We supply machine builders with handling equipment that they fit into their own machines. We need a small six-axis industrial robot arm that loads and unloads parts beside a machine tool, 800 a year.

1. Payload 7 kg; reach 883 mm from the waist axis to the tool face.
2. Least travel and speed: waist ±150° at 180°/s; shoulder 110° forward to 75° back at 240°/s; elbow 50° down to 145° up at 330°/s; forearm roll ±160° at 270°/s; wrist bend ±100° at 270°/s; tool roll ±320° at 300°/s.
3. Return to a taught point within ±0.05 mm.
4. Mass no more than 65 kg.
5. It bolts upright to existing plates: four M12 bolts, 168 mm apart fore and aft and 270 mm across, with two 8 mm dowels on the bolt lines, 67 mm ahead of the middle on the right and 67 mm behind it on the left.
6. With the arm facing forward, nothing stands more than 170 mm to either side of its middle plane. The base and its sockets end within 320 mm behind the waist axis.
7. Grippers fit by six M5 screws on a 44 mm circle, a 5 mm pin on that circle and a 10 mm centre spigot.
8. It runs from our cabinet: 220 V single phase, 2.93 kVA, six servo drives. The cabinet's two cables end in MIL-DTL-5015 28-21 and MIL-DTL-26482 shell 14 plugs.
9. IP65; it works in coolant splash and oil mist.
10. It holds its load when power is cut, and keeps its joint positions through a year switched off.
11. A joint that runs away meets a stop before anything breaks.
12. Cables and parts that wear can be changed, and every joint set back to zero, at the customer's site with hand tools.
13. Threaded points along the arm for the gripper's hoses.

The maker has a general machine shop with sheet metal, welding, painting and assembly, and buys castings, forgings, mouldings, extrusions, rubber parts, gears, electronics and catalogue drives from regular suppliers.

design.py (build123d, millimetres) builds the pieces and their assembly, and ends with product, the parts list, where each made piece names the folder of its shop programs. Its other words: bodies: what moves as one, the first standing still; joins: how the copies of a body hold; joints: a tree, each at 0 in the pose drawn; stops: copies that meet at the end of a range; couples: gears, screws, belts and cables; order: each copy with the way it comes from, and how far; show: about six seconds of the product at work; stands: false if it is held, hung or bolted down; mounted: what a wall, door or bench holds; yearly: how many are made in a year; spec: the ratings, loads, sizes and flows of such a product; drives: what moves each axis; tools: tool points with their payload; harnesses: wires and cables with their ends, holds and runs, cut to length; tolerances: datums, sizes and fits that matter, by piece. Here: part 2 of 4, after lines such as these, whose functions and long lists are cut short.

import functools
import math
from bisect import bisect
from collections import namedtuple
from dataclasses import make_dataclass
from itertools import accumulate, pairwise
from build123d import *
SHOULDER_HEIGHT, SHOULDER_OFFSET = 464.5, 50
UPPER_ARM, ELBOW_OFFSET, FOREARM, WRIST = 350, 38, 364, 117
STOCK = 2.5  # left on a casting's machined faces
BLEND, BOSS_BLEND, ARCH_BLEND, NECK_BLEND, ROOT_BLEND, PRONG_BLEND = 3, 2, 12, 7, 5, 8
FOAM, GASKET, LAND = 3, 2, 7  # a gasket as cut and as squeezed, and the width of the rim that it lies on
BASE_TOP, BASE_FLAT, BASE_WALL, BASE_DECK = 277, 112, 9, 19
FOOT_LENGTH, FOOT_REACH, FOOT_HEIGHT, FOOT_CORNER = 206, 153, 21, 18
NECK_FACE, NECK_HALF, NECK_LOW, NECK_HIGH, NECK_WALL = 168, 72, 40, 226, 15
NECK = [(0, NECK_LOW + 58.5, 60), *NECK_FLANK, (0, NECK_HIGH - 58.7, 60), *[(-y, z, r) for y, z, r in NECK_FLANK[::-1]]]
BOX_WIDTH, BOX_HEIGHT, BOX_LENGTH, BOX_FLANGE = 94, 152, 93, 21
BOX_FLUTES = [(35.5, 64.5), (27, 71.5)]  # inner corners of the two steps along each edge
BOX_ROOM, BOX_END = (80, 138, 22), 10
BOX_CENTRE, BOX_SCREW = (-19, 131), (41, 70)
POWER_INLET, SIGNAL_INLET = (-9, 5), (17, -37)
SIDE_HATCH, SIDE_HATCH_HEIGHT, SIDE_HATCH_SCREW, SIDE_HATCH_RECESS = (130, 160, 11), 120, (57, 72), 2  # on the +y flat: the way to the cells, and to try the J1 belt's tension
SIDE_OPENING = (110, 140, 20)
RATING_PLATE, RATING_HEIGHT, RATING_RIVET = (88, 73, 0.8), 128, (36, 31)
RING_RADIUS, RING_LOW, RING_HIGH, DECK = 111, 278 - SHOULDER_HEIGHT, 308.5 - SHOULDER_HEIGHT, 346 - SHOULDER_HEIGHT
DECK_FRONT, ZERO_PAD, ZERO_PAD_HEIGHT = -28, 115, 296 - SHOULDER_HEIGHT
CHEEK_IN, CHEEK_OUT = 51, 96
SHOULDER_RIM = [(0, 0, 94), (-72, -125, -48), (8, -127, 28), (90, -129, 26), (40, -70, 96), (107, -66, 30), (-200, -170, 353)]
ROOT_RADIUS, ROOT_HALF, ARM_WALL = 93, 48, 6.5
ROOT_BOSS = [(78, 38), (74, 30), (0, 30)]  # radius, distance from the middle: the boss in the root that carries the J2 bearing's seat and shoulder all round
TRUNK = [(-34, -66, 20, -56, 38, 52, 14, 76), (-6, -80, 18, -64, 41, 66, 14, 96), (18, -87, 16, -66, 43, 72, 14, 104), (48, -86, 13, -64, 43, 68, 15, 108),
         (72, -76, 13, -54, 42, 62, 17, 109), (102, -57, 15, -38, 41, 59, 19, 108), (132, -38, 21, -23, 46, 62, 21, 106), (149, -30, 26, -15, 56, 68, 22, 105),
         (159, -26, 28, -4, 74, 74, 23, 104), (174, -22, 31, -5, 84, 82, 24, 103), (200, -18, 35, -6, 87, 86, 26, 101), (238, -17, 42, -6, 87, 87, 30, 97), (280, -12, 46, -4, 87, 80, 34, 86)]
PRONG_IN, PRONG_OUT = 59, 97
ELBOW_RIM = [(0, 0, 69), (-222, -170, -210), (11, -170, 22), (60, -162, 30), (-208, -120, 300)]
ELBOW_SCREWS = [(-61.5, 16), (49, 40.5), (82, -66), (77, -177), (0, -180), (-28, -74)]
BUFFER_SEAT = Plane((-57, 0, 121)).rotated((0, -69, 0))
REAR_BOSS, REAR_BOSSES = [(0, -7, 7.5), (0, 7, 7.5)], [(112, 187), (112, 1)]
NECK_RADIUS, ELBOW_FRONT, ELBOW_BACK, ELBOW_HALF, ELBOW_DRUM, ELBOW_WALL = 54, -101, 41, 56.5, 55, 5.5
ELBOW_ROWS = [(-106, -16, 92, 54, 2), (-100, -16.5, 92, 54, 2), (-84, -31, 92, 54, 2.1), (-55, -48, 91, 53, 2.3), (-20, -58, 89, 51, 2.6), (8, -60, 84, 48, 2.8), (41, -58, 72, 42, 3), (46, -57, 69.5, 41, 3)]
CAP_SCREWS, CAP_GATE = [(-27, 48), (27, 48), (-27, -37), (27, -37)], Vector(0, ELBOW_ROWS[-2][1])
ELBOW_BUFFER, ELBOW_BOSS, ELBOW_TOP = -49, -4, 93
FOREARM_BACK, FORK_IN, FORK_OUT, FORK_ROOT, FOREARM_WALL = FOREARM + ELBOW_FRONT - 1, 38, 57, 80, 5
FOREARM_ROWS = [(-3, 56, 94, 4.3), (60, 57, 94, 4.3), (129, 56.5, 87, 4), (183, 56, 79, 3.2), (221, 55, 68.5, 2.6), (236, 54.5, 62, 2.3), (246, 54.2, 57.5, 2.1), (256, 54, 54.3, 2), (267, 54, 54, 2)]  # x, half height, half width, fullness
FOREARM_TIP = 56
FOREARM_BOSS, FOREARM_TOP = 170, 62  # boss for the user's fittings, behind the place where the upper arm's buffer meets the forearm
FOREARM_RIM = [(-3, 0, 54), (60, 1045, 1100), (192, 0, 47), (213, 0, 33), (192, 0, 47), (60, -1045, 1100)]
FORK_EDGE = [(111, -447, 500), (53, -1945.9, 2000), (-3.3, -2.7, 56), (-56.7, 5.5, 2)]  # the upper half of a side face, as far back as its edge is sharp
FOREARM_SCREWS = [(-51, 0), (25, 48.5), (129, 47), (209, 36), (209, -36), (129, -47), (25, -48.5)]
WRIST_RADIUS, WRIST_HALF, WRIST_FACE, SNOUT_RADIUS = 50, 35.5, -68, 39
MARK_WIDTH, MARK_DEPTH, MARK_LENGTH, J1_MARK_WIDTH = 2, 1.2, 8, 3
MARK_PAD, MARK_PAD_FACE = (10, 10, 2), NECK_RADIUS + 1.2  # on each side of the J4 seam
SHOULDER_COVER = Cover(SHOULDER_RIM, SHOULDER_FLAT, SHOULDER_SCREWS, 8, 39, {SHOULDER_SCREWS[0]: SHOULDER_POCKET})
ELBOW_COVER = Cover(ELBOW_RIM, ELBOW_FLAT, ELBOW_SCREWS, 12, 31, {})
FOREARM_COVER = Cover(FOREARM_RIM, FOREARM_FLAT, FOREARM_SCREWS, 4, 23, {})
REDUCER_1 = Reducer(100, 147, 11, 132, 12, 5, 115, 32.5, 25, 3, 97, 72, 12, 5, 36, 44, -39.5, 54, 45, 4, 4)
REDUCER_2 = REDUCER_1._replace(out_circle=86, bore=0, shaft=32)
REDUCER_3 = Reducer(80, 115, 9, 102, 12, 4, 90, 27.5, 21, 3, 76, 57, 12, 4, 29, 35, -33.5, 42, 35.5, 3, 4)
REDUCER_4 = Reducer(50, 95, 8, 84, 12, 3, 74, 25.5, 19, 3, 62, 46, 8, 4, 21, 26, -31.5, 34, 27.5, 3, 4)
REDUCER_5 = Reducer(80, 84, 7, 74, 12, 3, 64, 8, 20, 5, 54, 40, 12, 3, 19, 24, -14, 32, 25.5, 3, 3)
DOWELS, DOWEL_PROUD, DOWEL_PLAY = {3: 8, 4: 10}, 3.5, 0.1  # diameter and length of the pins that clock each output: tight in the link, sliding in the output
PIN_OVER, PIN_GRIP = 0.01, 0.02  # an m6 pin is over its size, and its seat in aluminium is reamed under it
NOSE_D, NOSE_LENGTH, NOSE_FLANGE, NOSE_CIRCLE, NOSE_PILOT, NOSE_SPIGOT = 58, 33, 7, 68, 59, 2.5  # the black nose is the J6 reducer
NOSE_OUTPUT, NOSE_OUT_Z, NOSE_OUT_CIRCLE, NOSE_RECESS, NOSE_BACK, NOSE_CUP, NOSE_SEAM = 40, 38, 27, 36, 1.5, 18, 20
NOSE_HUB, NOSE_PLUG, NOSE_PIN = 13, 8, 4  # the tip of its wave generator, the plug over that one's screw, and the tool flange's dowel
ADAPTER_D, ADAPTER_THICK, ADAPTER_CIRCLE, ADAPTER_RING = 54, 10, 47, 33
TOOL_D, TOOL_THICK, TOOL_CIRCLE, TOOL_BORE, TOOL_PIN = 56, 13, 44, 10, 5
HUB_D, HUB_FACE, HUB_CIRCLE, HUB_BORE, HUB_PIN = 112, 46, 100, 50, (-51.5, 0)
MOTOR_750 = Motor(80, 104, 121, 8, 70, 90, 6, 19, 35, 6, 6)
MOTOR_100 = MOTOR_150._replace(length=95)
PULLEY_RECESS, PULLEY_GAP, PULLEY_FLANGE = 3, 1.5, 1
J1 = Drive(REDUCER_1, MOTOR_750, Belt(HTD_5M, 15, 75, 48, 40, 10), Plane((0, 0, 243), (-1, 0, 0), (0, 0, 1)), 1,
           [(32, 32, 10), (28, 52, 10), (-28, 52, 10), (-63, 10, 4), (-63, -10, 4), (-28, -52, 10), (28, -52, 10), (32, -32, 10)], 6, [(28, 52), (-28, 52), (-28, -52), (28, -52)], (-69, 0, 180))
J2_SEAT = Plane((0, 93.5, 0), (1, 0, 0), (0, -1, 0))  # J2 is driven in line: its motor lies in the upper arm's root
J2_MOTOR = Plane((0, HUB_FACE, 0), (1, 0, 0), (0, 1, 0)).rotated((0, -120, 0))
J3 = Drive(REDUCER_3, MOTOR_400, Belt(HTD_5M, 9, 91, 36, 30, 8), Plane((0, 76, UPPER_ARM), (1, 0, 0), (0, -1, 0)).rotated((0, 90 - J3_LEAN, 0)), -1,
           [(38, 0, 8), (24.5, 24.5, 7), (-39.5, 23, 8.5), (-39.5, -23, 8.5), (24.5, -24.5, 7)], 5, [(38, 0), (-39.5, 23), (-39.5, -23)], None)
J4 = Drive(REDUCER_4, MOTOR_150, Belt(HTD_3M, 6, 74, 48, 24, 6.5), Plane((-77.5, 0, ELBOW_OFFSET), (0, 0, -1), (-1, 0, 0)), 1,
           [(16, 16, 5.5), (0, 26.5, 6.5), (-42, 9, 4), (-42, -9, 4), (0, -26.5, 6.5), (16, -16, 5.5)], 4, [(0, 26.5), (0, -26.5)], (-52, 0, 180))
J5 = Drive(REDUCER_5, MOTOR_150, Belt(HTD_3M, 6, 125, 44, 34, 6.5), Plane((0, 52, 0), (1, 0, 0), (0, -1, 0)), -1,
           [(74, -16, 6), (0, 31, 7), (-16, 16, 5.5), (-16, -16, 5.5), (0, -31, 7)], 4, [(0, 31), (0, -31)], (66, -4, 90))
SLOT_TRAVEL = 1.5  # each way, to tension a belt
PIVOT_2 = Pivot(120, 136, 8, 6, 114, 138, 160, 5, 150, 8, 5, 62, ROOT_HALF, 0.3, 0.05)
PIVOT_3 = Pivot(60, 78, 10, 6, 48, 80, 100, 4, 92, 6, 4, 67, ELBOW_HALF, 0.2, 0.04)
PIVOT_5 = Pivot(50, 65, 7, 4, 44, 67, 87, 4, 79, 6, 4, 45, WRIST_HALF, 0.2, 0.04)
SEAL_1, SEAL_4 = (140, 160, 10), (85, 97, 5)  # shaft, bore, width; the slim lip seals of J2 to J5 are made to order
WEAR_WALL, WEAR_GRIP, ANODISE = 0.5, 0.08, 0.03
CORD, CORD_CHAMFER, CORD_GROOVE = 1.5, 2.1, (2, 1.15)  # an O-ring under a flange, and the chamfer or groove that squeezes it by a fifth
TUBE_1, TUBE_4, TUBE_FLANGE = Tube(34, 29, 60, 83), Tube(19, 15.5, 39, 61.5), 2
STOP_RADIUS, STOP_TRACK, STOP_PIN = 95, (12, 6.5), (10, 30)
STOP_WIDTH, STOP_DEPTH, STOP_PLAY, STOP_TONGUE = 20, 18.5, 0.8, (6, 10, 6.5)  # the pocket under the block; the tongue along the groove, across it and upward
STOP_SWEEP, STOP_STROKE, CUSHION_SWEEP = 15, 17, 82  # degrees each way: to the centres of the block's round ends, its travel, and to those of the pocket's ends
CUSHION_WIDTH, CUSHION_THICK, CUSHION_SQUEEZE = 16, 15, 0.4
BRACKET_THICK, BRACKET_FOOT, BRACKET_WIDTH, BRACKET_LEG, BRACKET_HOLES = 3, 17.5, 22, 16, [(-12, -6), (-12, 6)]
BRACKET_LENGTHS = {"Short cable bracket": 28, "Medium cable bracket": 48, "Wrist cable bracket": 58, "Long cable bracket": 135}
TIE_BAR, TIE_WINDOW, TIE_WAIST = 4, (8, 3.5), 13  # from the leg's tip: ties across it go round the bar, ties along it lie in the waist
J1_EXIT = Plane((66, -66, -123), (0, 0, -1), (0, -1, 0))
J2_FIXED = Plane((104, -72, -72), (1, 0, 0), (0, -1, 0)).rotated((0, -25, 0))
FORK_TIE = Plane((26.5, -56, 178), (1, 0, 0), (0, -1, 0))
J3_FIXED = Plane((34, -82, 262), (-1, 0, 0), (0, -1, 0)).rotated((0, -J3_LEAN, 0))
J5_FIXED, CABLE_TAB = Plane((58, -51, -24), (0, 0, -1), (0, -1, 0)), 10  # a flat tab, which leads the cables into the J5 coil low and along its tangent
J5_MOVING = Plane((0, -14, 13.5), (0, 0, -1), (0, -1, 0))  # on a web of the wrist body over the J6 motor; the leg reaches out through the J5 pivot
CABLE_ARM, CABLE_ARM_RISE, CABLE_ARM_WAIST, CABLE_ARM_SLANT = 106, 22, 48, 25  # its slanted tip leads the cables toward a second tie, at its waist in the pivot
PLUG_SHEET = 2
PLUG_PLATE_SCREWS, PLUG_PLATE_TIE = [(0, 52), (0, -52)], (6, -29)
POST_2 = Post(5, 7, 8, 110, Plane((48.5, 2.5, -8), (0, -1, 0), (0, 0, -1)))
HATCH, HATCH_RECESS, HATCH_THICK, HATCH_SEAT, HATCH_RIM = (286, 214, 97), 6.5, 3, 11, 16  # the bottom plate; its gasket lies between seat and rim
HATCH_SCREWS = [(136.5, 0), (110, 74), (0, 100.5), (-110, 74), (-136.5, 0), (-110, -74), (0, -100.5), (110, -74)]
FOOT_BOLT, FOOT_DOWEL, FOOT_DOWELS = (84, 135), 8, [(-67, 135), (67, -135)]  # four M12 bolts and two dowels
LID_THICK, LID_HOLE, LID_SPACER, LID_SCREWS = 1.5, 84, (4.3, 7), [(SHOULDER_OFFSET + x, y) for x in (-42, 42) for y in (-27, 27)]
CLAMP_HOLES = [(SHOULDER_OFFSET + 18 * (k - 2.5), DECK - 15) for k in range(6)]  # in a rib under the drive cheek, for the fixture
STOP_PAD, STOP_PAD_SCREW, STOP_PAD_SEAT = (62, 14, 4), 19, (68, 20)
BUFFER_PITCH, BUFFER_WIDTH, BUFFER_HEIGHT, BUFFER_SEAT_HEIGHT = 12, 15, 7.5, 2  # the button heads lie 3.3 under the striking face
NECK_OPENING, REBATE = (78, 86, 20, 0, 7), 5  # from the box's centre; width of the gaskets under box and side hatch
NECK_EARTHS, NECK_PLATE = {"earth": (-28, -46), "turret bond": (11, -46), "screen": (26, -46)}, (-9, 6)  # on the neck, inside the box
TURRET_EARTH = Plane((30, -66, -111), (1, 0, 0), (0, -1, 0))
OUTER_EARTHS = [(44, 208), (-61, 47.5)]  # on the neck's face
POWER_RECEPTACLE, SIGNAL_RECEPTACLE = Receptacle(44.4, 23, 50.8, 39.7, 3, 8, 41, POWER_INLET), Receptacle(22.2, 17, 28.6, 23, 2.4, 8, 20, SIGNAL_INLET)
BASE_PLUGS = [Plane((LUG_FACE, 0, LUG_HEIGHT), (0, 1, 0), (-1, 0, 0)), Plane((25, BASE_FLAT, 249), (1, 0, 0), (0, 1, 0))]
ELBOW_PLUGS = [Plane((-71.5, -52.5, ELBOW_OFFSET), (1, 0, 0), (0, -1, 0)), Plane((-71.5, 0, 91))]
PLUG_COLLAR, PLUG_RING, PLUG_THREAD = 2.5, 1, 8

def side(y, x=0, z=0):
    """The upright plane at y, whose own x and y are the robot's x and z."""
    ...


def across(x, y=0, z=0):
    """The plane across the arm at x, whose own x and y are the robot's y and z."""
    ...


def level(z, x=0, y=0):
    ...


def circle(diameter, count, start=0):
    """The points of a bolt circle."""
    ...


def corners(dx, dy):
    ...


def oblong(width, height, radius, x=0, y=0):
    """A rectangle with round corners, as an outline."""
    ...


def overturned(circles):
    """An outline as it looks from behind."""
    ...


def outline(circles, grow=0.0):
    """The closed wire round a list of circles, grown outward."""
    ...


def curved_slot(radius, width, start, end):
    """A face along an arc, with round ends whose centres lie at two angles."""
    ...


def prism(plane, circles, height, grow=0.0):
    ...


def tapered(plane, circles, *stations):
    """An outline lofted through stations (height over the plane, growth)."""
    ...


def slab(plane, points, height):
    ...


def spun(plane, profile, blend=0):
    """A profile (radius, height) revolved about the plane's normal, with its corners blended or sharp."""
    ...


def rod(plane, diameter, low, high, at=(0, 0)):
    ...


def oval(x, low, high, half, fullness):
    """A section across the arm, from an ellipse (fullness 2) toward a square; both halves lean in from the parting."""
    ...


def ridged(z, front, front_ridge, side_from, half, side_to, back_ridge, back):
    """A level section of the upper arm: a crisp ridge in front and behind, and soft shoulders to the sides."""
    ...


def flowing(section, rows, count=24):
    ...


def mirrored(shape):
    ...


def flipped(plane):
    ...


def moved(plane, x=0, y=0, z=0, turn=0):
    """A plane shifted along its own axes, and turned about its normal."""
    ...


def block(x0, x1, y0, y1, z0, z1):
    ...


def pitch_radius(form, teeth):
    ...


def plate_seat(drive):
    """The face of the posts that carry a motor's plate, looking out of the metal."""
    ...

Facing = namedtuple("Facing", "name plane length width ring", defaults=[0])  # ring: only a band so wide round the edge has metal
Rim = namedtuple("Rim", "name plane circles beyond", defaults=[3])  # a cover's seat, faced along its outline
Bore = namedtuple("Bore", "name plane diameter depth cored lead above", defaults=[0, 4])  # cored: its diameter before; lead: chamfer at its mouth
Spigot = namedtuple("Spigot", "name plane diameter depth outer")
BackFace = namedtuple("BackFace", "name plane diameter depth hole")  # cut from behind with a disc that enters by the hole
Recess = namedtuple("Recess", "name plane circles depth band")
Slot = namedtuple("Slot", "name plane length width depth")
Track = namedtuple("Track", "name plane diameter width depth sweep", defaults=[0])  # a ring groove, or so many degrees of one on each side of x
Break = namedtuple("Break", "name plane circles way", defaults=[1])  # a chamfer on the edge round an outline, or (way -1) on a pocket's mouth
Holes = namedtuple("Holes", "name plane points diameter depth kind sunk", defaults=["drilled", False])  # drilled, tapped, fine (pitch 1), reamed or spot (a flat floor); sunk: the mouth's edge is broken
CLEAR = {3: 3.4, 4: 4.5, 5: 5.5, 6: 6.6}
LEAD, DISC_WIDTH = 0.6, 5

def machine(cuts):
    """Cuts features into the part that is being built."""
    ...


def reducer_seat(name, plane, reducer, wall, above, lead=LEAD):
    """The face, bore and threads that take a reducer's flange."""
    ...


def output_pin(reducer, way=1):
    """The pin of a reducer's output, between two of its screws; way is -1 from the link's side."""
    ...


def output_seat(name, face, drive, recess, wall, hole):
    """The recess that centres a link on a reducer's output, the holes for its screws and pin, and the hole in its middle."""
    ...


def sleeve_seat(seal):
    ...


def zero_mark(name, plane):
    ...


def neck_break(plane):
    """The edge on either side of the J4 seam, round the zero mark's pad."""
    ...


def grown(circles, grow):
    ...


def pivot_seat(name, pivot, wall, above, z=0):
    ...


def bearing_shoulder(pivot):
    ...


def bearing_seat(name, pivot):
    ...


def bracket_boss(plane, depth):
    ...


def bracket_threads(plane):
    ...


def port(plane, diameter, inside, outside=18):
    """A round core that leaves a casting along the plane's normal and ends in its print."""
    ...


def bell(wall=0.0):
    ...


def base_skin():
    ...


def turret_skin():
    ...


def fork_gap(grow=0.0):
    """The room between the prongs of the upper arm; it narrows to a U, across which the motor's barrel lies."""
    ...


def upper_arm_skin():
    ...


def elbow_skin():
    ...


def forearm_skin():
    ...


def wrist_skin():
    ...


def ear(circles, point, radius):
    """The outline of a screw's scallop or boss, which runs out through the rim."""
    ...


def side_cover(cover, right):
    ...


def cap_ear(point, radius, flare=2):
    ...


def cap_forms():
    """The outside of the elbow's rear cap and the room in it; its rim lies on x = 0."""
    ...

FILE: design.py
def make_right_elbow_cover():
    return side_cover(ELBOW_COVER, True)


def make_left_forearm_cover():
    return side_cover(FOREARM_COVER, False)


def make_right_forearm_cover():
    return side_cover(FOREARM_COVER, True)


def make_elbow_cap():
    outside, room = cap_forms()
    with BuildPart() as cap:
        add(outside)
        add(room, mode=Mode.SUBTRACT)
    return cap.part


# ================================================================ castings: skin, less cores, less machining
def window(cover, floor, face, z=0):
    """The pocket under a cover on the -y side, with the bosses of the cover's screws left standing; it runs on as the core's print."""
    with BuildPart() as pocket:
        add(tapered(side(-face, 0, z), cover.rim, (floor - face, -LAND), (STOCK + 1, -LAND), (18, -LAND - 0.6)))
        add([tapered(side(-face, 0, z), ear(cover.rim, point, 5.5), (floor - face - 1, 0), (STOCK + 1, 0), (19, 0.6)) for point in cover.screws], mode=Mode.SUBTRACT)
    return pocket.part


def cover_threads(cover, face, z=0):
    return [Holes("cover threads", side(-face, 0, z), cover.screws, 5, 8.5, "tapped"),
            Holes("cover threads", flipped(side(face, 0, z)), [(x, -y) for x, y in cover.screws], 5, 8.5, "tapped")]


def casting(skin, cores, cuts):
    room, prints = cores
    with BuildPart() as part:
        add(skin)
        for core in (room, *prints):
            add(core, mode=Mode.SUBTRACT, clean=False)
        machine(cuts)
    return part.part


BOX_SEAT, SIDE_FLAT = across(NECK_FACE, *BOX_CENTRE), flipped(side(BASE_FLAT, 0, SIDE_HATCH_HEIGHT))
NECK_FLOOR, SIDE_SEAT = BOX_SEAT.offset(-GASKET), SIDE_FLAT.offset(-SIDE_HATCH_RECESS)
STOP_POCKET = moved(level(BASE_TOP), turn=180)


@functools.cache
def base_cores():
    """The room inside, and the cores that lead out of it to their prints."""
    seat, posts = J1.seat.origin.Z, plate_seat(J1)
    with BuildPart() as room:
        add(bell(BASE_WALL))
        add(spun(level(0), [(0, 20), (170, 20), (170, BASE_TOP - BASE_DECK), (92, BASE_TOP - BASE_DECK), (86, BASE_TOP - BASE_DECK - 6), (84, seat - 8), (80, seat - 12), (0, seat - 12)]), mode=Mode.INTERSECT)
        for x, y in J1.slots:  # posts of the motor's plate; the outer two are ribs of the wall
            add(prism(posts.offset(-90), [(x, y, 8), (x + 30, y + 14, 8)] if x > 0 else [(x, y, 8)], 87), mode=Mode.SUBTRACT)
            add(rod(posts, 15, -4, 2, (x, y)), mode=Mode.SUBTRACT)
        add([rod(SIDE_FLAT, 14, -16, 0, point) for point in corners(*SIDE_HATCH_SCREW)], mode=Mode.SUBTRACT)  # keep the threads blind
        for sweep, depth in ((CUSHION_SWEEP, CUSHION_THICK), (STOP_SWEEP + STOP_STROKE, STOP_DEPTH)):  # floor of the stop's pocket
            extrude(STOP_POCKET * curved_slot(STOP_RADIUS, 2 * STOP_WIDTH, -sweep, sweep), amount=-depth - 6, mode=Mode.SUBTRACT)
    neck = tapered(BOX_SEAT, oblong(*NECK_OPENING), (-NECK_WALL - 1, 0), (24, 0))
    hatch = tapered(SIDE_FLAT, oblong(*SIDE_OPENING), (-BASE_WALL - 1, 0), (1, 0), (20, -0.8))
    hollow = prism(across(100, 0, (NECK_LOW + NECK_HIGH) / 2), oblong(2 * NECK_HALF - 18, NECK_HIGH - NECK_LOW - 20, 22), NECK_FACE - NECK_WALL - 100)
    prints = [port(level(BASE_TOP), SEAL_1[1] - 17, BASE_TOP - seat - STOCK, 24), prism(level(-24), oblong(*HATCH), 44, -HATCH_RIM), neck, hatch]
    return room.part + hollow + rod(level(seat), REDUCER_1.body - 2 * STOCK, -14, 5), prints


FLOOR, FOOT_TOP = flipped(level(0)), level(FOOT_HEIGHT + 0.4)  # the foot's draft has risen so far at its holes
BASE_CUTS = [
    Facing("underside", FLOOR, 316, 316),
    Recess("bottom plate recess", FLOOR, grown(oblong(*HATCH), 0.5), HATCH_RECESS, HATCH_RIM + 2),
    Recess("bottom gasket rebate", FLOOR.offset(-HATCH_RECESS), grown(oblong(*HATCH), -HATCH_SEAT), GASKET, HATCH_RIM - HATCH_SEAT + 2),
    Holes("bottom plate threads", FLOOR.offset(-HATCH_RECESS), HATCH_SCREWS, 5, 8.3, "tapped"),
    Holes("foot bolts", FOOT_TOP, corners(*FOOT_BOLT), 14, FOOT_HEIGHT + 2, sunk=True),
    Holes("foot dowels", FLOOR, [(x, -y) for x, y in FOOT_DOWELS], FOOT_DOWEL, FOOT_HEIGHT + 3, "reamed"), Holes("foot dowel mouths", FOOT_TOP, FOOT_DOWELS, FOOT_DOWEL, 0.5, sunk=True),
    Holes("motor posts", plate_seat(J1), J1.slots, 16, 0, "spot"),
    Holes("motor plate threads", plate_seat(J1), J1.slots, 6, 12, "tapped"),
    Facing("top", level(BASE_TOP), 228, 228, 45),
    Bore("J1 seal seat", level(BASE_TOP), SEAL_1[1], SEAL_1[2], SEAL_1[1] - 17, LEAD),
    *reducer_seat("J1", J1.seat, REDUCER_1, 12, BASE_TOP - SEAL_1[2] - J1.seat.origin.Z),
    Track("J1 cushion pocket", STOP_POCKET, 2 * STOP_RADIUS, STOP_WIDTH, CUSHION_THICK, CUSHION_SWEEP),
    Track("J1 stop block way", STOP_POCKET.offset(-CUSHION_THICK), 2 * STOP_RADIUS, STOP_WIDTH, STOP_DEPTH - CUSHION_THICK, STOP_SWEEP + STOP_STROKE),
    Slot("J1 zero mark", moved(level(BASE_TOP, 0, RING_RADIUS - 1), turn=90), MARK_LENGTH, J1_MARK_WIDTH, 6.5),
    Facing("neck", across(NECK_FACE, 0, (NECK_LOW + NECK_HIGH) / 2), 2 * NECK_HALF + 6, NECK_HIGH - NECK_LOW + 10),
    Break("neck edge", across(NECK_FACE), NECK),
    Holes("box threads", BOX_SEAT, corners(*BOX_SCREW), 5, 10.3, "tapped"),
    Recess("box gasket rebate", BOX_SEAT, grown(oblong(*BOX_ROOM), REBATE), GASKET, REBATE + 2),
    Slot("earth land", moved(BOX_SEAT, -25, -45), 50, 20, GASKET), Slot("plug plate land", moved(BOX_SEAT, -25, 48), 50, 20, GASKET),
    Holes("inner earth threads", NECK_FLOOR, list(NECK_EARTHS.values()), 4, 8.6, "tapped"), Holes("plug plate threads", moved(NECK_FLOOR, *NECK_PLATE), PLUG_PLATE_SCREWS, 4, 8.6, "tapped"),
    Holes("earth threads", across(NECK_FACE), OUTER_EARTHS, 5, 9, "tapped"),
    Recess("side hatch recess", SIDE_FLAT, grown(oblong(*SIDE_HATCH), 0.5), SIDE_HATCH_RECESS, 12),
    Recess("hatch gasket rebate", SIDE_SEAT, grown(oblong(*SIDE_OPENING), REBATE), GASKET, REBATE + 2),
    Holes("side hatch threads", SIDE_SEAT, corners(*SIDE_HATCH_SCREW), 5, 8.3, "tapped"),
    *[cut for plane, depth in zip(BASE_PLUGS, (18, 9)) for cut in (Holes("plug seat", plane, [(0, 0)], 15, PLUG_COLLAR, "spot"), Holes("plug thread", plane.offset(-PLUG_COLLAR), [(0, 0)], 10, depth, "fine"))],
    Holes("rating plate rivets", side(-BASE_FLAT, 0, RATING_HEIGHT), corners(*RATING_RIVET), 2, 5.5)]


def make_base():
    return casting(base_skin(), base_cores(), BASE_CUTS)


TURRET_FOOT = flipped(level(J1.seat.origin.Z + REDUCER_1.out_z - 2 - SHOULDER_HEIGHT, SHOULDER_OFFSET))
J2_FLANGE = flipped(J2_SEAT.offset(REDUCER_2.thick))
STOP_FACE = Plane((DECK_FRONT, 0, DECK - 7), (0, 1, 0), (-1, 0, 0))
REAR_SLOPE = [(140, DECK), (175, DECK - 42)]
REAR_FACE = Plane((151, 0, DECK - 13.2), (0, 1, 0), (42, 0, 35))  # on the slope behind the deck, with two spare threads
PAD_SCREWS = [(-STOP_PAD_SCREW, 0), (STOP_PAD_SCREW, 0)]
TURRET_UNDERSIDE = flipped(level(RING_LOW, SHOULDER_OFFSET))
STOP_PIN_SEAT = moved(TURRET_UNDERSIDE, STOP_RADIUS)


@functools.cache
def turret_cores():
    centre, pocket = level(0, SHOULDER_OFFSET), window(SHOULDER_COVER, CHEEK_IN + 9, CHEEK_OUT)
    flank = slab(across(-100), [(110, RING_HIGH - 9), (88, RING_HIGH - 4), (86, 0), (110, 0)], 300)
    with BuildPart() as room:
        add(spun(centre, [(0, RING_LOW + 6), (56, RING_LOW + 6), (62, RING_LOW + 9), (80, RING_LOW + 9), (86, RING_LOW + 12), (99, RING_LOW + 12), (103, RING_LOW + 16), (103, RING_HIGH - 2), (86, DECK - 7), (0, DECK - 7)]))
        add(slab(side(110), [(-60, RING_HIGH - 7), (DECK_FRONT - 4, RING_HIGH - 4), (DECK_FRONT + 7, RING_HIGH + 12), (DECK_FRONT + 7, 0), (-60, 0)], 220), mode=Mode.SUBTRACT)
        add([flank, mirrored(flank), block(-60, 160, CHEEK_IN, CHEEK_IN + 9, DECK - 23, DECK)], mode=Mode.SUBTRACT)
        add([rod(level(DECK), 10, -12, 0, point) for point in LID_SCREWS] + [rod(face, 10, -13, 0, point) for face in (STOP_FACE, REAR_FACE) for point in PAD_SCREWS], mode=Mode.SUBTRACT)  # keep the threads blind
        add(rod(STOP_PIN_SEAT, 24, -STOP_PIN[1] - 7, 0), mode=Mode.SUBTRACT)
        add(rod(centre, LID_HOLE, DECK - 9, DECK + 1))
    with BuildPart() as cable_side:
        add(pocket)
        add(spun(side(-CHEEK_IN), [(0, 0), (104, 0), (104, 8), (99, 13), (0, 13)]), mode=Mode.SUBTRACT)
        add([bracket_boss(J1_EXIT, 8), bracket_boss(J2_FIXED, 14), rod(TURRET_EARTH, 12, -8, 2)], mode=Mode.SUBTRACT)
        add(rod(side(-CHEEK_IN), PIVOT_2.register - 2 * STOCK, -1, 16))
    with BuildPart() as drive_side:
        add(mirrored(pocket))
        add(spun(J2_FLANGE, [(0, 2), (73, 2), (73, -12), (67, -18), (67, -26), (0, -26)]), mode=Mode.SUBTRACT)
        add(rod(J2_FLANGE, REDUCER_2.body - 2 * STOCK, -33, 4))
    return room.part, [cable_side.part, drive_side.part, port(TURRET_FOOT, 47, 20)]


TURRET_CUTS = [
    Holes("clamping holes", side(CHEEK_IN), CLAMP_HOLES, CLEAR[6], 11),
    Spigot("J1 wear sleeve seat", TURRET_FOOT, sleeve_seat(SEAL_1), RING_LOW - TURRET_FOOT.origin.Z, 2 * RING_RADIUS + 4),
    Track("J1 stop track", TURRET_UNDERSIDE, 2 * STOP_RADIUS, *STOP_TRACK),
    Holes("J1 stop pin", STOP_PIN_SEAT, [(0, 0)], STOP_PIN[0] - PIN_GRIP, STOP_PIN[1] + 1, "reamed"),
    Slot("J1 zero mark", moved(TURRET_UNDERSIDE, 0, 4 - RING_RADIUS, turn=-90), MARK_LENGTH, J1_MARK_WIDTH, 5),
    *output_seat("J1", TURRET_FOOT, J1, 2, 14, 52),
    BackFace("J1 screw seat", TURRET_FOOT, 86, 16, 52),
    Rim("drive cheek", flipped(side(CHEEK_OUT, 0, 2.5)), overturned(SHOULDER_RIM)),
    *reducer_seat("J2", J2_FLANGE, REDUCER_2, J2_FLANGE.origin.Y - CHEEK_IN, 2, CORD_CHAMFER),
    Rim("cable cheek", side(-CHEEK_OUT, 0, 2.5), SHOULDER_RIM),
    *pivot_seat("J2", PIVOT_2, PIVOT_2.seat - CHEEK_IN, 2),
    *cover_threads(SHOULDER_COVER, CHEEK_OUT),
    bracket_threads(J1_EXIT), bracket_threads(J2_FIXED),
    Holes("earth seat", TURRET_EARTH, [(0, 0)], 16, 0, "spot"), Holes("earth thread", TURRET_EARTH, [(0, 0)], 4, 8.6, "tapped"),
    *[Holes("zeroing gauge threads", plane, [(-10, 0), (10, 0)], 5, 6, "tapped", sunk=True) for plane in (side(-ZERO_PAD, SHOULDER_OFFSET, ZERO_PAD_HEIGHT), flipped(side(ZERO_PAD, SHOULDER_OFFSET, ZERO_PAD_HEIGHT)))],
    zero_mark("J2", Plane((-95, CHEEK_IN - 2, 0), (0, 1, 0), (-1, 0, 0))),
    Slot("stop pad seat", moved(STOP_FACE, -STOP_PAD_SEAT[0] / 2, 0, 2), *STOP_PAD_SEAT, 2),
    Break("stop pad seat mouth", STOP_FACE.offset(3), [(way * STOP_PAD_SEAT[0] / 2, 0, STOP_PAD_SEAT[1] / 2) for way in (1, -1)], -1),
    Break("deck edge", moved(STOP_FACE, 0, STOP_FACE.origin.Z - DECK), [(way * (STOP_PAD_SEAT[0] / 2 + 2), -2, 2) for way in (1, -1)], -1),
    Holes("stop pad threads", STOP_FACE, PAD_SCREWS, 4, 7.5, "tapped"), Holes("rear threads", REAR_FACE, PAD_SCREWS, 4, 7.5, "tapped", sunk=True),
    Holes("deck lid threads", level(DECK), LID_SCREWS, 4, 7.6, "tapped")]


def make_turret():
    return casting(turret_skin(), turret_cores(), TURRET_CUTS)


J3_FLANGE = flipped(J3.seat.offset(REDUCER_3.thick))
J3_MARK = Plane((-70, PRONG_IN + 4, UPPER_ARM), (0, 1, 0), (-1, 0, 0))
HUB_SCREWS = [point for k, point in enumerate(circle(HUB_CIRCLE, 12, 15)) if k % 3 != 1]  # beside the motor's flats
MOTOR_HOLE = oblong(MOTOR_750.frame + 4, MOTOR_750.frame + 4, 12)


@functools.cache
def upper_arm_cores():
    wall, posts, top, root = ARM_WALL, plate_seat(J3), side(0, 0, UPPER_ARM), side(0).rotated((0, 90, 0))
    rows = [(z, front + 1.3 * wall, a - 3, start + wall, min(half, 50) - wall, end - 4, b - 3, back - wall) for z, front, a, start, half, end, b, back in TRUNK[2:10]]
    with BuildPart() as room:
        add(prism(top.offset(-74), ELBOW_RIM, 148, -LAND - 0.3))
        add([prism(top.offset(way * 66 - 10), ear(ELBOW_RIM, point, 5.8), 20) for point in ELBOW_SCREWS for way in (1, -1)], mode=Mode.SUBTRACT)
        add(fork_gap(6), mode=Mode.SUBTRACT)
        add(rod(top, 128, -69, 69), mode=Mode.SUBTRACT)  # seats of reducer and pivot
        add([rod(top, REDUCER_3.body - 2 * STOCK, -72, -57), rod(top, PIVOT_3.register - 2 * STOCK, 57, 72)])
        add(flowing(ridged, rows, 12))
        add(spun(root, [(0, -36), (59, -36), (64, -41), (80, -41), (86, -35), (86, 33), (81, 38), (0, 38)]))
        add(spun(root, [*ROOT_BOSS, (0, ROOT_HALF)]), mode=Mode.SUBTRACT)
        add(prism(BUFFER_SEAT, [(-6, 0, 8), (6, 0, 8)], -15), mode=Mode.SUBTRACT)
        standing = [bracket_boss(J3_FIXED, 43), prism(FORK_TIE, [(*BRACKET_HOLES[1], 6.5), (BRACKET_HOLES[1][0], -14, 7)], -12),
                    *[rod(posts, 12, -62 if x < 0 else -18, 2, (x, y)) for x, y in J3.slots], prism(posts.offset(-18), [(38.5, 0, 5), (52, 0, 7)], 16)]
        add(standing, mode=Mode.SUBTRACT)
    pocket = window(ELBOW_COVER, 73, PRONG_OUT, UPPER_ARM)
    motor_hole = tapered(J2_MOTOR, grown(MOTOR_HOLE, -STOCK), (-12, 0), (5, 0), (20, -0.6))
    return room.part, [pocket.cut(*standing), mirrored(pocket).cut(*standing), motor_hole, port(side(-ROOT_HALF), bearing_shoulder(PIVOT_2) - 4, 20)]


def prong_rim(name, plane, circles):
    return [Rim(name, plane, circles), Break(f"{name} edge", plane, circles)]

UPPER_ARM_CUTS = [
    *prong_rim("drive prong", flipped(side(PRONG_OUT, 0, UPPER_ARM)), overturned(ELBOW_RIM)),
    *reducer_seat("J3", J3_FLANGE, REDUCER_3, J3_FLANGE.origin.Y - PRONG_IN, PRONG_OUT - J3_FLANGE.origin.Y, CORD_CHAMFER),
    Holes("motor posts", plate_seat(J3), J3.slots, 18, 0, "spot"),
    Holes("motor plate threads", plate_seat(J3), J3.slots, 5, 9, "tapped"),
    Bore("root face", flipped(side(ROOT_HALF + STOCK)), 2 * ROOT_RADIUS + 2, STOCK, 76),
    Bore("hub recess", J2_MOTOR.offset(ROOT_HALF - HUB_FACE), HUB_D, ROOT_HALF - HUB_FACE, 76, LEAD),
    Recess("J2 motor opening", J2_MOTOR, MOTOR_HOLE, 11, 5),
    Holes("hub screws", J2_MOTOR, HUB_SCREWS, CLEAR[6], 11),
    Holes("hub pin", J2_MOTOR, [HUB_PIN], REDUCER_2.pin + DOWEL_PLAY, DOWEL_PROUD + 1),
    Holes("cable post thread", J2_MOTOR, [tuple(POST_2.foot.origin)[:2]], POST_2.thread, 12, "tapped"),
    *prong_rim("cable prong", side(-PRONG_OUT, 0, UPPER_ARM), ELBOW_RIM),
    *pivot_seat("J3", PIVOT_3, PIVOT_3.seat - PRONG_IN, 2, UPPER_ARM),
    *cover_threads(ELBOW_COVER, PRONG_OUT, UPPER_ARM),
    Bore("root face", side(-ROOT_HALF - STOCK), 2 * ROOT_RADIUS + 2, STOCK, 126),
    *bearing_seat("J2", PIVOT_2),
    Bore("hub screw seat", side(HUB_FACE - 10), HUB_D, 2, 76),
    Slot("J2 zero mark", flipped(side(ROOT_HALF, -ROOT_RADIUS - 3)), 3.5, MARK_WIDTH, 5.5),
    Holes("J3 zero mark", J3_MARK, [(0, 0)], MARK_WIDTH, 5),
    bracket_threads(J3_FIXED), bracket_threads(FORK_TIE),
    Holes("buffer threads", BUFFER_SEAT, [(-BUFFER_PITCH / 2, 0), (BUFFER_PITCH / 2, 0)], 4, 8.5, "tapped"),
    *[Holes("rear boss", across(x, 0, z), [(0, 0)], 32, 0, "spot") for x, z in REAR_BOSSES],
    *[Break("rear boss edge", across(x, 0, z), grown(REAR_BOSS, 0.1)) for x, z in REAR_BOSSES],
    *[Holes("rear boss threads", across(x, 0, z), [(0, -BUFFER_PITCH / 2), (0, BUFFER_PITCH / 2)], 4, 7, "tapped", sunk=True) for x, z in REAR_BOSSES]]


def make_upper_arm():
    return casting(upper_arm_skin(), upper_arm_cores(), UPPER_ARM_CUTS)


ELBOW_MOUTH = J4.seat.offset(J4.seat.origin.X - ELBOW_FRONT)


@functools.cache
def elbow_cores():
    wall, posts = ELBOW_WALL, plate_seat(J4)
    rows = [(x, low + wall, high - wall, half - wall, fullness) for x, low, high, half, fullness in ELBOW_ROWS[2:-1]]
    with BuildPart() as room:
        add(flowing(oval, rows + [(62, -48, 56, 32, 3)], 14))  # runs out at the back, as a print
        add(rod(J4.seat, 100, -13.5, 20), mode=Mode.SUBTRACT)  # bulkhead of the J4 reducer
        add([spun(side(0), [(0, 37.5), (44, 37.5), (50, 52), (0, 52)]), spun(side(0), [(0, -43), (44, -43), (48, -52), (0, -52)])], mode=Mode.SUBTRACT)
        add(rod(side(0), 78, -43, 37.5))
        add([prism(across(ELBOW_BACK - 13), cap_ear(point, 5), 40) for point in CAP_SCREWS], mode=Mode.SUBTRACT)
        add([prism(posts.offset(-14), [(x, y, 6), (x, 2 * y, 8)], 12) for x, y in J4.slots], mode=Mode.SUBTRACT)
        add([rod(posts, 10.5, -3, 2, point) for point in J4.slots], mode=Mode.SUBTRACT)
        add(prism(level(ELBOW_TOP - 13, ELBOW_BUFFER), [(-20, 0, 6), (6, 0, 6)], 12), mode=Mode.SUBTRACT)
    mouth = port(ELBOW_MOUTH, REDUCER_4.flange - 4, J4.seat.origin.X - ELBOW_FRONT - 2) + rod(J4.seat, REDUCER_4.body - 2 * STOCK, -16, 4)
    return rod(side(0), 30, -20, 20), [room.part, mouth, port(side(-ELBOW_HALF), bearing_shoulder(PIVOT_3) - 4, 21), port(flipped(side(ELBOW_HALF)), 37, 15)]


ELBOW_CUTS = [
    Facing("drive side", flipped(side(ELBOW_HALF)), 116, 116, 42),
    *output_seat("J3", flipped(side(ELBOW_HALF)), J3, 1.5, 10, 42),
    BackFace("J3 screw seat", flipped(side(ELBOW_HALF)), 68, 11.5, 42),
    Facing("cable side", side(-ELBOW_HALF), 116, 116, 42),
    *bearing_seat("J3", PIVOT_3),
    zero_mark("J3", flipped(side(ELBOW_HALF - 6, J3_MARK.origin.X - 6))), zero_mark("J4", side(-MARK_PAD_FACE, ELBOW_FRONT - 3, ELBOW_OFFSET)),
    Facing("front", ELBOW_MOUTH, 116, 116, 16), neck_break(ELBOW_MOUTH),
    Bore("J4 seal seat", ELBOW_MOUTH, SEAL_4[1], SEAL_4[2], REDUCER_4.flange - 4, LEAD),
    *reducer_seat("J4", J4.seat, REDUCER_4, 14, J4.seat.origin.X - ELBOW_FRONT - SEAL_4[2]),
    Facing("back", across(ELBOW_BACK, 0, 7), 122, 136),
    Holes("cap threads", across(ELBOW_BACK), CAP_SCREWS, 4, 8.5, "tapped"),
    Holes("motor posts", plate_seat(J4), J4.slots, 14, 0, "spot"),
    Holes("motor plate threads", plate_seat(J4), J4.slots, 4, 8, "tapped"),
    *[cut for plane in ELBOW_PLUGS for cut in (Holes("plug seat", plane, [(0, 0)], 12.5, PLUG_COLLAR, "spot"), Holes("plug thread", plane.offset(-PLUG_COLLAR), [(0, 0)], 8, 13, "fine"))],
    Holes("buffer threads", level(ELBOW_TOP, ELBOW_BUFFER), [(-BUFFER_PITCH / 2, 0), (BUFFER_PITCH / 2, 0)], 4, 8.5, "tapped"),
    Holes("user threads", level(ELBOW_TOP + 2, -73), [(0, -21), (0, 21)], 4, 5, "tapped", sunk=True),
    Holes("user threads", level(ELBOW_TOP, ELBOW_BOSS), [(-5, 0), (5, 0)], 4, 7, "tapped", sunk=True)]


def make_elbow_housing():
    return casting(elbow_skin(), elbow_cores(), ELBOW_CUTS)


FOREARM_HUB = across(FOREARM + J4.seat.origin.X - REDUCER_4.out_z + 2)
J5_FLANGE = flipped(J5.seat.offset(REDUCER_5.thick))
J5_MARK = Plane((FOREARM_ROWS[0][0] - FOREARM_TIP + 0.4, FORK_IN, 0), (0, 1, 0), (-1, 0, 0))
FORK_HOLE = 56  # the driver reaches the J4 output screws through it
WRIST_BUFFERS = [Plane((FORK_ROOT, 0, z), (0, 1, 0), (-1, 0, 0)) for z in (42, -42)]  # the rim of the nose meets them at 122 degrees each way


@functools.cache
def forearm_cores():
    posts, floor = plate_seat(J5), PIVOT_5.seat + 2
    standing = [bracket_boss(J5_FIXED, 6), *[prism(posts.offset(-14), [(x, y, 6.5), (x, 2 * y, 8)], 12) for x, y in J5.slots], *[rod(posts, 11, -3, 2, point) for point in J5.slots]]
    with BuildPart() as room:
        add(flowing(oval, [(x, FOREARM_WALL - high, high - FOREARM_WALL, half - 1.3 * FOREARM_WALL, fullness) for x, high, half, fullness in FOREARM_ROWS[1:]], 14))
        add(prism(level(-70), oblong(FOREARM_HUB.origin.X - 14 - FORK_ROOT - 6, 2 * floor + 4, 6, (FOREARM_HUB.origin.X - 14 + FORK_ROOT + 6) / 2), 140), mode=Mode.INTERSECT)
        add([*standing, *[prism(side(y), ear(FOREARM_RIM, point, 5.8), 7) for point in FOREARM_SCREWS if point[0] > FORK_ROOT for y in (50, -43)]], mode=Mode.SUBTRACT)
        add([block(FORK_ROOT, FORK_ROOT + 14, -12, 12, z, z + 26) for z in (34, -60)], mode=Mode.SUBTRACT)  # keep the buffers' threads blind
        add(rod(across(FORK_ROOT), FORK_HOLE, -1, 8))
    pocket = window(FOREARM_COVER, floor, FORK_OUT)
    prints = [pocket.cut(*standing) + rod(side(-FORK_IN), PIVOT_5.register - 2 * STOCK, -1, 12), mirrored(pocket).cut(*standing) + rod(side(FORK_IN), REDUCER_5.body - 2 * STOCK, -12, 1)]
    return room.part, prints


FOREARM_CUTS = [
    Facing("drive side", flipped(side(FORK_OUT, 95)), 316, 116),
    *reducer_seat("J5", J5_FLANGE, REDUCER_5, J5_FLANGE.origin.Y - FORK_IN, 2, CORD_CHAMFER),
    Holes("motor posts", plate_seat(J5), J5.slots, 16, 0, "spot"),
    Holes("motor plate threads", plate_seat(J5), J5.slots, 4, 8, "tapped"),
    Facing("cable side", side(-FORK_OUT, 95), 316, 116),
    *pivot_seat("J5", PIVOT_5, PIVOT_5.seat - FORK_IN, 2),
    *cover_threads(FOREARM_COVER, FORK_OUT),
    *[Break("side edge", plane, [*FORK_EDGE, *overturned(FORK_EDGE), (FOREARM_BACK + 18, 0, 35)]) for plane in (flipped(side(FORK_OUT)), side(-FORK_OUT))],
    bracket_threads(J5_FIXED),
    *[Holes("buffer threads", plane, [(-BUFFER_PITCH / 2, 0), (BUFFER_PITCH / 2, 0)], 4, 8.5, "tapped") for plane in WRIST_BUFFERS],
    Holes("user threads", level(FOREARM_TOP, FOREARM_BOSS), [(-5, 0), (5, 0)], 4, 6, "tapped", sunk=True),
    zero_mark("J4", side(-MARK_PAD_FACE, FOREARM_BACK - 5)), zero_mark("J5", J5_MARK),
    Spigot("J4 wear sleeve seat", FOREARM_HUB, sleeve_seat(SEAL_4), FOREARM_HUB.origin.X - FOREARM_BACK, 2 * NECK_RADIUS + 4), neck_break(across(FOREARM_BACK)),
    *output_seat("J4", FOREARM_HUB, J4, 2, 10, 34),
    BackFace("J4 screw seat", FOREARM_HUB, 56, 12, 34)]


def make_forearm():
    return casting(forearm_skin(), forearm_cores(), FOREARM_CUTS)


NOSE_SEAT = Plane((WRIST_FACE, 0, 0), (0, 0, -1), (-1, 0, 0))
MOTOR_WAY = MOTOR_100.diagonal + 3


@functools.cache
def wrist_cores():
    inner = WRIST_RADIUS - 5
    with BuildPart() as room:
        add(spun(side(0), [(0, -23), (30, -23), (34, -29), (inner - 4, -29), (inner, -25), (inner, 29), (37, 22), (0, 22)], BLEND))
        add(prism(J5_MOVING, [*[(*point, 4) for point in BRACKET_HOLES], (-32, 8, 5), (-32, -8, 5)], -8), mode=Mode.SUBTRACT)  # web of the cable bracket
        add(rod(side(0), 7.5, 0, 20, (0, REDUCER_5.out_circle / 2)))  # way to the J5 output screw behind it
    return room.part, [port(NOSE_SEAT, MOTOR_WAY - 2 * STOCK, 31.5), port(side(-WRIST_HALF), bearing_shoulder(PIVOT_5) - 4, 15), port(flipped(side(WRIST_HALF)), 25, 14)]


WRIST_CUTS = [
    Facing("drive side", flipped(side(WRIST_HALF, -13)), 130, 104),
    *output_seat("J5", flipped(side(WRIST_HALF)), J5, 3.5, 7, 30),
    BackFace("J5 screw seat", flipped(side(WRIST_HALF)), 47, 10.5, 30),
    zero_mark("J5", flipped(side(WRIST_HALF, WRIST_FACE + 3))),
    Facing("cable side", side(-WRIST_HALF, -13), 130, 104),
    *bearing_seat("J5", PIVOT_5),
    bracket_threads(J5_MOVING),
    Facing("front", NOSE_SEAT, 84, 84, 16),
    Bore("nose pilot", NOSE_SEAT, NOSE_PILOT, NOSE_SPIGOT + 1, MOTOR_WAY - 2 * STOCK, LEAD),
    Bore("J6 motor way", NOSE_SEAT.offset(-NOSE_SPIGOT - 1), MOTOR_WAY, 28, MOTOR_WAY - 2 * STOCK, 0, 1),
    Holes("nose threads", NOSE_SEAT, circle(NOSE_CIRCLE, 8, 22.5), 4, 10.5, "tapped")]


def make_wrist_body():
    return casting(wrist_skin(), wrist_cores(), WRIST_CUTS)


@functools.cache
def box_skin():
    """The connector box along z from its rim, fluted in two steps at the corners for its screws."""
    with BuildPart() as skin:
        add(tapered(level(0), oblong(BOX_WIDTH - 4, BOX_HEIGHT - 4, 9), (5, 0), (BOX_LENGTH - 3, -2), (BOX_LENGTH - 0.8, -2.8), (BOX_LENGTH + STOCK, -8)))
        for x, y in BOX_FLUTES:
            add([tapered(level(0), oblong(40, 40, 5, *centre), (4, 0), (BOX_LENGTH + STOCK + 1, 2.2)) for centre in corners(x + 20, y + 20)], mode=Mode.SUBTRACT)
        add(tapered(level(0), oblong(BOX_WIDTH, BOX_HEIGHT, 6), (-STOCK, 0), (BOX_FLANGE + 1, -0.5)))
    return skin.part


@functools.cache
def box_cores():
    top = BOX_LENGTH - BOX_END
    return rod(level(0), 30, 0, 20), [tapered(level(0), oblong(*BOX_ROOM), (-20, 0.5), (top - 3, -2), (top, -5))]


RECEPTACLES = {"Power receptacle": POWER_RECEPTACLE, "Encoder receptacle": SIGNAL_RECEPTACLE}
BOX_CUTS = [
    Facing("rim", FLOOR, BOX_WIDTH + 4, BOX_HEIGHT + 4),
    Holes("screw holes", FLOOR, corners(*BOX_SCREW), CLEAR[5], BOX_FLANGE + 2),
    Facing("end", level(BOX_LENGTH), BOX_WIDTH, BOX_HEIGHT),
    Holes("screw seats", level(BOX_FLANGE), corners(*BOX_SCREW), 10, 0, "spot"),
    Bore("receptacle opening", level(BOX_LENGTH, *POWER_INLET), POWER_RECEPTACLE.rear + 1, BOX_END + 1, 0, LEAD),
    Holes("receptacle opening", level(BOX_LENGTH), [SIGNAL_INLET], SIGNAL_RECEPTACLE.rear + 1, BOX_END + 1),
    *[Holes("receptacle threads", level(BOX_LENGTH, *r.at), corners(r.pitch / 2, r.pitch / 2), 3, 6, "tapped") for r in RECEPTACLES.values()]]


def make_connector_box():
    return casting(box_skin(), box_cores(), BOX_CUTS)


# ================================================================ turned pieces: a profile (radius, height), then milled features
Turned = namedtuple("Turned", "profile cuts")
FIT = 0.015  # off the radius of a pilot


def turned(piece):
    with BuildPart() as part:
        with BuildSketch(Plane.XZ):
            Polygon(*piece.profile, align=None)
        revolve(axis=Axis.Z)
        machine(piece.cuts)
    return part.part


def bare_journal(p):
    """The radius of a pivot's journal before it is anodised: half of the coat grows outward."""
    return p.journal / 2 - FIT - ANODISE / 2


def pivot(p):
    bore, journal, register, flange = p.hollow / 2, bare_journal(p), (p.register - p.play) / 2, p.flange / 2
    tip, step = p.face - p.seal - 0.5 - p.width - p.seat, -6
    return Turned([(bore + 1, tip), (journal - 1, tip), (journal, tip + 1.5), (journal, step), (register - LEAD, step), (register, step + LEAD), (register, 0), (flange, 0),
                   (flange, p.thick - 0.5), (flange - 0.5, p.thick), (bore + 2.5, p.thick), (bore, p.thick - 2.5), (bore, tip + 1)],
                  [Holes("screw holes", level(p.thick), circle(p.circle, p.count), CLEAR[p.screw], p.thick + 1)])


def tube(t):
    bore, outer = t.inner / 2, t.outer / 2
    return Turned([(bore + 0.6, -t.length), (outer - 0.4, -t.length), (outer, 0.4 - t.length), (outer, -TUBE_FLANGE), (t.flange / 2 - 0.05, -TUBE_FLANGE), (t.flange / 2 - 0.05, 0),
                   (bore + 1, 0), (bore, -1), (bore, 0.6 - t.length)], [])


def pulley(drive):
    reducer, belt = drive.reducer, drive.belt
    bore, pilot, rim, back = reducer.bore / 2, reducer.in_d / 2, pitch_radius(belt.form, belt.driven) - belt.form.line, PULLEY_RECESS - belt.width - 2
    return Turned([(bore, back), (rim, back), (rim, PULLEY_RECESS), (pilot + 0.4, PULLEY_RECESS), (pilot, PULLEY_RECESS - 0.4), (pilot, 0), (bore, 0)],
                  [Holes("screw holes", flipped(level(back)), circle(reducer.in_circle, 6), CLEAR[reducer.in_screw], 0.5 - back)])


def pin_depth(size):
    return DOWELS[size] - DOWEL_PROUD + 1


HUB_OUTPUT_PIN = tuple(flipped(J2_MOTOR).to_local_coords(J2_SEAT.from_local_coords(output_pin(REDUCER_2))))[:2]
HUB_LENGTH = J2_SEAT.origin.Y - REDUCER_2.out_z - HUB_FACE
HUB = Turned([(HUB_BORE / 2, 3.5), (MOTOR_750.pilot / 2, 3.5), (MOTOR_750.pilot / 2, LEAD), (MOTOR_750.pilot / 2 + LEAD, 0), (HUB_D / 2 - LEAD, 0), (HUB_D / 2 - FIT, LEAD), (HUB_D / 2 - FIT, HUB_LENGTH + 2),
              (REDUCER_2.out_d / 2 + 0.4, HUB_LENGTH + 2), (REDUCER_2.out_d / 2, HUB_LENGTH + 1.6), (REDUCER_2.out_d / 2, HUB_LENGTH), (HUB_BORE / 2, HUB_LENGTH)],
             [Holes("output screws", FLOOR, circle(REDUCER_2.out_circle, 12), CLEAR[5], HUB_LENGTH + 1), Holes("output screw heads", FLOOR, circle(REDUCER_2.out_circle, 12), 9.5, HUB_LENGTH - 14, "spot"),
              Holes("motor threads", FLOOR, circle(MOTOR_750.circle, 4, 45), 6, 12, "tapped"), Holes("arm threads", FLOOR, HUB_SCREWS, 6, 14, "tapped"),
              Holes("output pin", FLOOR, [HUB_OUTPUT_PIN], REDUCER_2.pin - PIN_GRIP, HUB_LENGTH + 2, "reamed"), Holes("arm pin", FLOOR, [HUB_PIN], REDUCER_2.pin - PIN_GRIP, pin_depth(REDUCER_2.pin), "reamed")])
ADAPTER = Turned([(MOTOR_100.pilot / 2 + 0.4, -ADAPTER_THICK), (ADAPTER_D / 2 - FIT, -ADAPTER_THICK), (ADAPTER_D / 2 - FIT, -0.4), (ADAPTER_D / 2 - 0.4, 0), (NOSE_RECESS / 2 - 0.05, 0),
                  (NOSE_RECESS / 2 - 0.05, 2.5), (NOSE_RECESS / 2 - 0.5, 3), (MOTOR_100.pilot / 2, 3), (MOTOR_100.pilot / 2, 0.4 - ADAPTER_THICK)],
                 [Holes("screw holes", FLOOR.offset(ADAPTER_THICK), circle(ADAPTER_CIRCLE, 4), CLEAR[3], ADAPTER_THICK + 1),
                  Track("O-ring groove", FLOOR.offset(ADAPTER_THICK), ADAPTER_RING + CORD, *CORD_GROOVE),
                  Holes("motor threads", FLOOR.offset(ADAPTER_THICK), circle(MOTOR_100.circle, 4, 45), 4, ADAPTER_THICK + 2, "tapped")])
TOOL_FACE = level(TOOL_THICK - 2)
TOOL_MARKS = [Plane((x, TOOL_D / 2, 4.5), (1, 0, 0), (0, 1, 0)) for x in (-3.5, 3.5)]
TOOL_FLANGE = Turned([(TOOL_BORE / 2, 0), (NOSE_OUTPUT / 2, 0), (NOSE_OUTPUT / 2, -1.6), (NOSE_OUTPUT / 2 + 0.4, -2), (TOOL_D / 2 - LEAD, -2), (TOOL_D / 2, LEAD - 2), (TOOL_D / 2, TOOL_THICK - 2 - LEAD),
                      (TOOL_D / 2 - LEAD, TOOL_THICK - 2), (TOOL_BORE / 2 + 0.4, TOOL_THICK - 2), (TOOL_BORE / 2, TOOL_THICK - 2.4)],
                     [Holes("screw holes", TOOL_FACE, circle(NOSE_OUT_CIRCLE, 6, 30), CLEAR[4], TOOL_THICK - 1), Holes("screw heads", TOOL_FACE, circle(NOSE_OUT_CIRCLE, 6, 30), 8, 5, "spot"),
                      Holes("tool threads", TOOL_FACE, circle(TOOL_CIRCLE, 6), 5, 7.5, "tapped"), Holes("tool pin", TOOL_FACE, [(0, -TOOL_CIRCLE / 2)], TOOL_PIN, 7, "reamed"),
                      Holes("output pin", FLOOR, [(-NOSE_OUT_CIRCLE / 2, 0)], NOSE_PIN, pin_depth(NOSE_PIN), "reamed"),
                      *[Holes("zero mark thread", plane, [(0, 0)], 3, 5, "tapped") for plane in TOOL_MARKS]])


def make_j2_pivot():
    return turned(pivot(PIVOT_2))


def make_j3_pivot():
    return turned(pivot(PIVOT_3))


def make_j5_pivot():
    return turned(pivot(PIVOT_5))


def make_j1_cable_tube():
    return turned(tube(TUBE_1))


def make_j4_cable_tube():
    return turned(tube(TUBE_4))


def make_j2_hub():
    return turned(HUB)


def make_j6_motor_adapter():
    return turned(ADAPTER)


def make_tool_flange():
    return turned(TOOL_FLANGE)


def groove_centre(form, teeth):
    return pitch_radius(form, teeth) - form.line - form.depth + form.groove / 2


def groove_flank(form, teeth):
    """One side of a tooth gap on the x axis: the centres of its root's arc and of the rounded tip that this runs into."""
    root, reach, apart = groove_centre(form, teeth), pitch_radius(form, teeth) - form.line - form.tip, form.groove / 2 + form.tip
    x = (root ** 2 + reach ** 2 - apart ** 2) / (2 * root)
    return Vector(root, 0), Vector(x, math.sqrt(reach ** 2 - x ** 2))


def grooves(form, teeth, z):
    root, tip = groove_flank(form, teeth)
    waist, crest = root + (tip - root).normalized() * form.groove / 2, tip + tip.normalized() * form.tip
    with BuildSketch() as gap:
        with BuildLine():
            RadiusArc(waist, crest, -form.tip)
            Line(crest, crest + (1, 0))
            mirror(about=Plane.XZ)
            ThreePointArc(waist, root - (form.groove / 2, 0), (waist.X, -waist.Y))
            Line(crest + (1, 0), (crest.X + 1, -crest.Y))
        make_face()
    with BuildSketch(level(z)) as sketch:
        with PolarLocations(0, teeth):
            add(gap.sketch)
    return sketch.sketch


def input_pulley(drive):
    belt, blank = drive.belt, turned(pulley(drive))
    with BuildPart() as part:
        add(blank)
        extrude(grooves(belt.form, belt.driven, PULLEY_RECESS), amount=-belt.width - 2, mode=Mode.SUBTRACT)
    return part.part


def make_j1_pulley():
    return input_pulley(J1)


def make_j3_pulley():
    return input_pulley(J3)


def make_j4_pulley():
    return input_pulley(J4)


def make_j5_pulley():
    return input_pulley(J5)


# ================================================================ sheet pieces
def plate_holes(drive):
    top, motor = level(drive.thick), drive.motor
    holes = [Holes("motor threads", top, circle(motor.circle, 4, 45), motor.screw, drive.thick + 2.5, "tapped")]
    if drive.bracket:
        holes.append(Holes("bracket threads", moved(top, *drive.bracket[:2], turn=drive.bracket[2]), BRACKET_HOLES, 4, drive.thick + 2.5, "tapped"))
    return holes


def motor_plate(drive):
    with BuildPart() as plate:
        with BuildSketch():
            add(Face(outline(drive.plate)))
            Circle(drive.motor.pilot / 2 + 0.2, mode=Mode.SUBTRACT)
            with Locations(*drive.slots):
                SlotCenterToCenter(2 * SLOT_TRAVEL, CLEAR[drive.motor.screw], mode=Mode.SUBTRACT)
        extrude(amount=drive.thick)
        machine(plate_holes(drive))
    return plate.part


def make_j1_motor_plate():
    return motor_plate(J1)


def make_j3_motor_plate():
    return motor_plate(J3)


def make_j4_motor_plate():
    return motor_plate(J4)


def make_j5_motor_plate():
    return motor_plate(J5)


def bracket_leg(length, start):
    """A bracket's leg, seen flat: x runs up it."""
    half = [(start, BRACKET_WIDTH / 2), (11, BRACKET_WIDTH / 2), (12.5, BRACKET_LEG / 2), (length, BRACKET_LEG / 2)]
    with BuildSketch() as leg:
        Polygon(*[(x, -y) for x, y in half], *half[::-1], align=None)
        fillet(leg.vertices().group_by(Axis.X)[-1], 2)
        with Locations(*[(length - TIE_WAIST, y) for y in (-9, 9)]):
            RectangleRounded(5, 10, 1, mode=Mode.SUBTRACT)
        with Locations((length - TIE_BAR - TIE_WINDOW[1] / 2, 0)):
            RectangleRounded(*TIE_WINDOW[::-1], 1, mode=Mode.SUBTRACT)
    return leg.sketch


def cable_bracket(length):
    t, leg = BRACKET_THICK, bracket_leg(length, -1)
    with BuildPart() as bracket:
        with BuildSketch(Plane.XZ) as section:
            Polygon((-BRACKET_FOOT, 0), (0, 0), (0, length), (-t, length), (-t, t), (-BRACKET_FOOT, t), align=None)
            fillet(section.vertices().sort_by_distance((0, 0, 0))[0], 2 * t)
            fillet(section.vertices().sort_by_distance((-t, t, 0))[0], t)
        extrude(amount=BRACKET_WIDTH / 2, both=True)
        extrude(Plane.ZY * leg, amount=BRACKET_FOOT + 1, both=True, mode=Mode.INTERSECT)
        with Locations(*BRACKET_HOLES):
            Hole(CLEAR[4] / 2)
    return bracket.part


def make_short_cable_bracket():
    return cable_bracket(BRACKET_LENGTHS["Short cable bracket"])


def make_medium_cable_bracket():
    return cable_bracket(BRACKET_LENGTHS["Medium cable bracket"])


def make_wrist_cable_bracket():
    return cable_bracket(BRACKET_LENGTHS["Wrist cable bracket"])


def make_long_cable_bracket():
    return cable_bracket(BRACKET_LENGTHS["Long cable bracket"])


def flat_piece(circles, thickness, holes, opening=None):
    """A piece of sheet with round holes (points, diameter) and other openings."""
    with BuildPart() as piece:
        with BuildSketch():
            add(Face(outline(circles)))
            if opening:
                add(opening, mode=Mode.SUBTRACT)
            for points, diameter in holes:
                with Locations(*points):
                    Circle(diameter / 2, mode=Mode.SUBTRACT)
        extrude(amount=thickness)
    return piece.part


def make_j5_cable_tab():
    opening = Pos(CABLE_TAB - TIE_BAR - TIE_WINDOW[1] / 2) * RectangleRounded(*TIE_WINDOW[::-1], 1)
    return flat_piece(oblong(BRACKET_FOOT + CABLE_TAB, BRACKET_WIDTH, 2, (CABLE_TAB - BRACKET_FOOT) / 2), BRACKET_THICK, [(BRACKET_HOLES, CLEAR[4])], opening)


def make_j3_cable_arm():
    half, low, high, slant = BRACKET_LEG / 2, CABLE_ARM_RISE - 6, CABLE_ARM_RISE + 6, math.radians(CABLE_ARM_SLANT)
    tip = [(CABLE_ARM - y * math.tan(slant), y) for y in (-half, half)]
    with BuildPart() as arm:
        with BuildSketch() as plan:
            Polygon((-12, low), (34, -half), *tip, (32, half), (12, high), (-12, high), align=None)
            fillet(plan.vertices(), 2)
            with Locations(*[(CABLE_ARM_WAIST, y) for y in (-9, 9)]):
                RectangleRounded(5, 10, 1, mode=Mode.SUBTRACT)
            with Locations((CABLE_ARM - (TIE_BAR + TIE_WINDOW[1] / 2) / math.cos(slant), 0)):
                RectangleRounded(*TIE_WINDOW[::-1], 1, mode=Mode.SUBTRACT)
            with Locations(*[(y, CABLE_ARM_RISE) for _, y in BRACKET_HOLES]):
                Circle(CLEAR[4] / 2, mode=Mode.SUBTRACT)
        extrude(amount=BRACKET_THICK)
    return arm.part


PLUG_PLATE_HOLES = [Holes("bracket threads", level(PLUG_SHEET, *PLUG_PLATE_TIE), BRACKET_HOLES, 4, PLUG_SHEET + 2, "tapped")]
